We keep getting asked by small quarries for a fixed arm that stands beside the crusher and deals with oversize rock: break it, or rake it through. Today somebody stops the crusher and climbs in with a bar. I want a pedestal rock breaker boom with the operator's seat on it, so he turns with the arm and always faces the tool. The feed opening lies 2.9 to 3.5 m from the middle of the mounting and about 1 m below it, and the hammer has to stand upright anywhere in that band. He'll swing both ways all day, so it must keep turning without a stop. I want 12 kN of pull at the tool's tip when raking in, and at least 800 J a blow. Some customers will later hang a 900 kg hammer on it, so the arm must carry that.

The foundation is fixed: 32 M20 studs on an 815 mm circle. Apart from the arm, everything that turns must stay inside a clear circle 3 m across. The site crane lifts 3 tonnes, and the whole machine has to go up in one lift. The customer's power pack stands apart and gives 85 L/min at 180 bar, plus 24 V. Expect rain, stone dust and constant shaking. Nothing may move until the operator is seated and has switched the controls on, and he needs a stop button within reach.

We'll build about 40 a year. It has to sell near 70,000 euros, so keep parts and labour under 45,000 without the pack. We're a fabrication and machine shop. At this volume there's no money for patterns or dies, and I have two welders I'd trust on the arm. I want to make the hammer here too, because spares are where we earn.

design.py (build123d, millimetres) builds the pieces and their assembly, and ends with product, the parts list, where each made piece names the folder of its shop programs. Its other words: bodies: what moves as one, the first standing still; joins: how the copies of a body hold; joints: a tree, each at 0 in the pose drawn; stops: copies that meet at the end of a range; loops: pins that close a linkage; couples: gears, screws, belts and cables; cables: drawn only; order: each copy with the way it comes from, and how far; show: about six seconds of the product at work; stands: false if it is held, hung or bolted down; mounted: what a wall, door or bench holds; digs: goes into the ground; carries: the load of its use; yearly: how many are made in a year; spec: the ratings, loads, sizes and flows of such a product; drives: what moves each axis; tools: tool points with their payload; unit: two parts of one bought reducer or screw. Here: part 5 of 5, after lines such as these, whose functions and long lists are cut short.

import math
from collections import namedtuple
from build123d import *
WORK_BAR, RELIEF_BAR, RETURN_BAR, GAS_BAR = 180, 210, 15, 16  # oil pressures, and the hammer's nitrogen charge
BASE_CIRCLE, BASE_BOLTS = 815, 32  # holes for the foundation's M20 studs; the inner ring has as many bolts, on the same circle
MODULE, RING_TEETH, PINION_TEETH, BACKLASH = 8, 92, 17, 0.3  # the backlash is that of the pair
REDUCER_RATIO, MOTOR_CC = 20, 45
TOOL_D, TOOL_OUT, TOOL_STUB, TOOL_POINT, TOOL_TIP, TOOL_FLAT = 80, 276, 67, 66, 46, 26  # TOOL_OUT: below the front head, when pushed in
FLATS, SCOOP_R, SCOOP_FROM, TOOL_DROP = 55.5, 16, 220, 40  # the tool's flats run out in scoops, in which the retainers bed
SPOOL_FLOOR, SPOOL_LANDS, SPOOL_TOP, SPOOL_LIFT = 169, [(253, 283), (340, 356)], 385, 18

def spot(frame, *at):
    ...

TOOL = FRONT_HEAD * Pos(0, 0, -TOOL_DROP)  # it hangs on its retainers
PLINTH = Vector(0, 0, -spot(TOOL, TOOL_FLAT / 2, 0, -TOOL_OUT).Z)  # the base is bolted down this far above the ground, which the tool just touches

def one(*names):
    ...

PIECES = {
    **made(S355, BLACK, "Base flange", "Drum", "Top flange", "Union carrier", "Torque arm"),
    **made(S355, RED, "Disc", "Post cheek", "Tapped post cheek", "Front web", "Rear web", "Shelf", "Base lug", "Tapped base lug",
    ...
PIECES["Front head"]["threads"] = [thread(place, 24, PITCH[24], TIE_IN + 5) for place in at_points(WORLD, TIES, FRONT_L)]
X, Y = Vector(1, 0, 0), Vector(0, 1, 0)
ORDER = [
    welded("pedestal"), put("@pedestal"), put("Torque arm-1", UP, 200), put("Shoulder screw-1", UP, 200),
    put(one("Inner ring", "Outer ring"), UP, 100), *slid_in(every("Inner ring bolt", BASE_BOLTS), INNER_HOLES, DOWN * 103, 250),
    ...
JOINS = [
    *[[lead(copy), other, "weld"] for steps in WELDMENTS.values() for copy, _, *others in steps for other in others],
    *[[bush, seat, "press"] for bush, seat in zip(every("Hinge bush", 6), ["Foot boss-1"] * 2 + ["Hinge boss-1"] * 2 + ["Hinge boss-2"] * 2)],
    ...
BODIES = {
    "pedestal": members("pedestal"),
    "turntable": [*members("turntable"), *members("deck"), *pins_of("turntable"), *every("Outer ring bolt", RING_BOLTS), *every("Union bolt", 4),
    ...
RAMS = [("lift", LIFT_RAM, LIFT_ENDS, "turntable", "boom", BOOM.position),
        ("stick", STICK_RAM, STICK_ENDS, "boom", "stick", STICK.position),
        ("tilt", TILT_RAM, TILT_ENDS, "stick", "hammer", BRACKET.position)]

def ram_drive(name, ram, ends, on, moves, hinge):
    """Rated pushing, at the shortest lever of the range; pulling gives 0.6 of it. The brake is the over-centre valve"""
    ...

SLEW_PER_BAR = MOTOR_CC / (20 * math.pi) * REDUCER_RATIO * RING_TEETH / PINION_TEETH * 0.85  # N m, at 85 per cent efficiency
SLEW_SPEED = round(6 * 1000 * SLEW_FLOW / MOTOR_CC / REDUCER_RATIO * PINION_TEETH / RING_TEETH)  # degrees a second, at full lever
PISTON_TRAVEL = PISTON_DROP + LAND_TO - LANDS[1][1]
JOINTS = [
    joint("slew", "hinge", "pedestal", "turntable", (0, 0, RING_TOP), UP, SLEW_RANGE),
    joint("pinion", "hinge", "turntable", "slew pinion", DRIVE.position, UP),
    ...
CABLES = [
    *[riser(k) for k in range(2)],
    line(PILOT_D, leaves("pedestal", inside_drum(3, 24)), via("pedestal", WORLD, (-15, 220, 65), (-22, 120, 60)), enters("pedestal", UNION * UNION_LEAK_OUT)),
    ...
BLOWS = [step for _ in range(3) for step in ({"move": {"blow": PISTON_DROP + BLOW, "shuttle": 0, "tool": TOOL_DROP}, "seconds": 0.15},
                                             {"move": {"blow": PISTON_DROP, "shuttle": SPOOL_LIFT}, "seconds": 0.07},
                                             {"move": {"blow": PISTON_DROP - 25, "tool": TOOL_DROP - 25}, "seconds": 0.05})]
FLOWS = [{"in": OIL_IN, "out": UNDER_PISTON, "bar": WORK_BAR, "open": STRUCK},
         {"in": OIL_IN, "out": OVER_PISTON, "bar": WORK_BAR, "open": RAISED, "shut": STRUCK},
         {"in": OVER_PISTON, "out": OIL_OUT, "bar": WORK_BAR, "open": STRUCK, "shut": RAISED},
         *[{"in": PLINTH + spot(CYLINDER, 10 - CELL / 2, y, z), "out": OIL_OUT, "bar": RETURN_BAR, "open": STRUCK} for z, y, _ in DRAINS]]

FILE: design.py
product = {
    "name": "Pedestal rock breaker boom",
    "yearly": 40,
    "pieces": PIECES,
    "bodies": BODIES,
    "joins": JOINS,
    "joints": JOINTS,
    "stops": [{"joint": "blow", "at": 0, "between": one("Piston", "Hammer cylinder")},
              {"joint": "blow", "at": PISTON_TRAVEL, "between": one("Piston", "Seal holder")},
              {"joint": "shuttle", "at": 0, "between": one("Shuttle", "Valve block")},
              {"joint": "shuttle", "at": SPOOL_LIFT, "between": one("Shuttle", "Valve cover")},
              {"joint": "tool", "at": TOOL_DROP, "between": one("Tool", "Thrust bush")}, {"joint": "tool", "at": 0, "between": one("Tool", "Tool retainer")}],
    "loops": [{"between": [f"{name} rod", moves], "at": PLINTH + ends[1], "axis": Y} for name, _, ends, _, moves, *_ in RAMS],
    "couples": [{"follows": "pinion", "drive": "slew", "ratio": -RING_TEETH / PINION_TEETH, "between": one("Slew pinion", "Inner ring")},
                {"follows": "slew motor", "drive": "pinion", "ratio": REDUCER_RATIO, "between": one("Slew rotor", "Slew pinion"), "unit": True}],
    "drives": [{"joint": "slew", "by": one("Slew drive case", "Slew rotor"), "rated": round(WORK_BAR * SLEW_PER_BAR, -2),
                "peak": round(RELIEF_BAR * SLEW_PER_BAR, -2), "speed": SLEW_SPEED, "brake": True}, *[ram_drive(*ram) for ram in RAMS]],
    "tools": [{"on": "Tool-1", "at": PLINTH + spot(TOOL, 0, 0, -TOOL_OUT), "payload_kg": 350}],  # room for a hammer of 900 kg in place of this one
    "cables": CABLES,
    "order": ORDER,
    "show": [{"move": {"lift": 28, "stick": 20, "tilt": -25, "right lever.tilt": 16, "left lever.tilt": 16}, "seconds": 1.3},
             {"move": {"slew": -50, "stick": 45, "tilt": -50, "left lever.lean": 16}, "seconds": 1.5},
             {"move": {"lift": -8, "stick": 32, "tilt": -22, "pedal": 5, "right lever.tilt": -16, "left lever.lean": 0}, "seconds": 1.2}, *BLOWS,
             {"move": {"lift": 12, "stick": -10, "tilt": 0, "pedal": 0, "left lever.tilt": -16}, "seconds": 1},
             {"move": {"slew": 0, "lift": 0, "stick": 0, "tilt": 0, "blow": 0, "tool": 0, "shuttle": 0, "right lever.tilt": 0, "left lever.tilt": 0},
              "seconds": 1.2}],
    "carries": [{"on": ["Seat-1"], "newtons": 1200}],
    "stands": False,
    "mounted": ["Base flange-1"],
    "digs": ["Tool-1"],
    "spec": {"grams": 2700000, "volts": 24, "mates": [["Base flange-1", f"PCD {BASE_CIRCLE}"]],
             "loads": [{"in": "Hammer cylinder-1", "bar": WORK_BAR}, {"in": "Back head-1", "bar": 2 * GAS_BAR}, {"in": "Boom pipe-1", "bar": RELIEF_BAR}],
             "flows": [{"of": "hydraulic oil", **flow} for flow in FLOWS]},
}
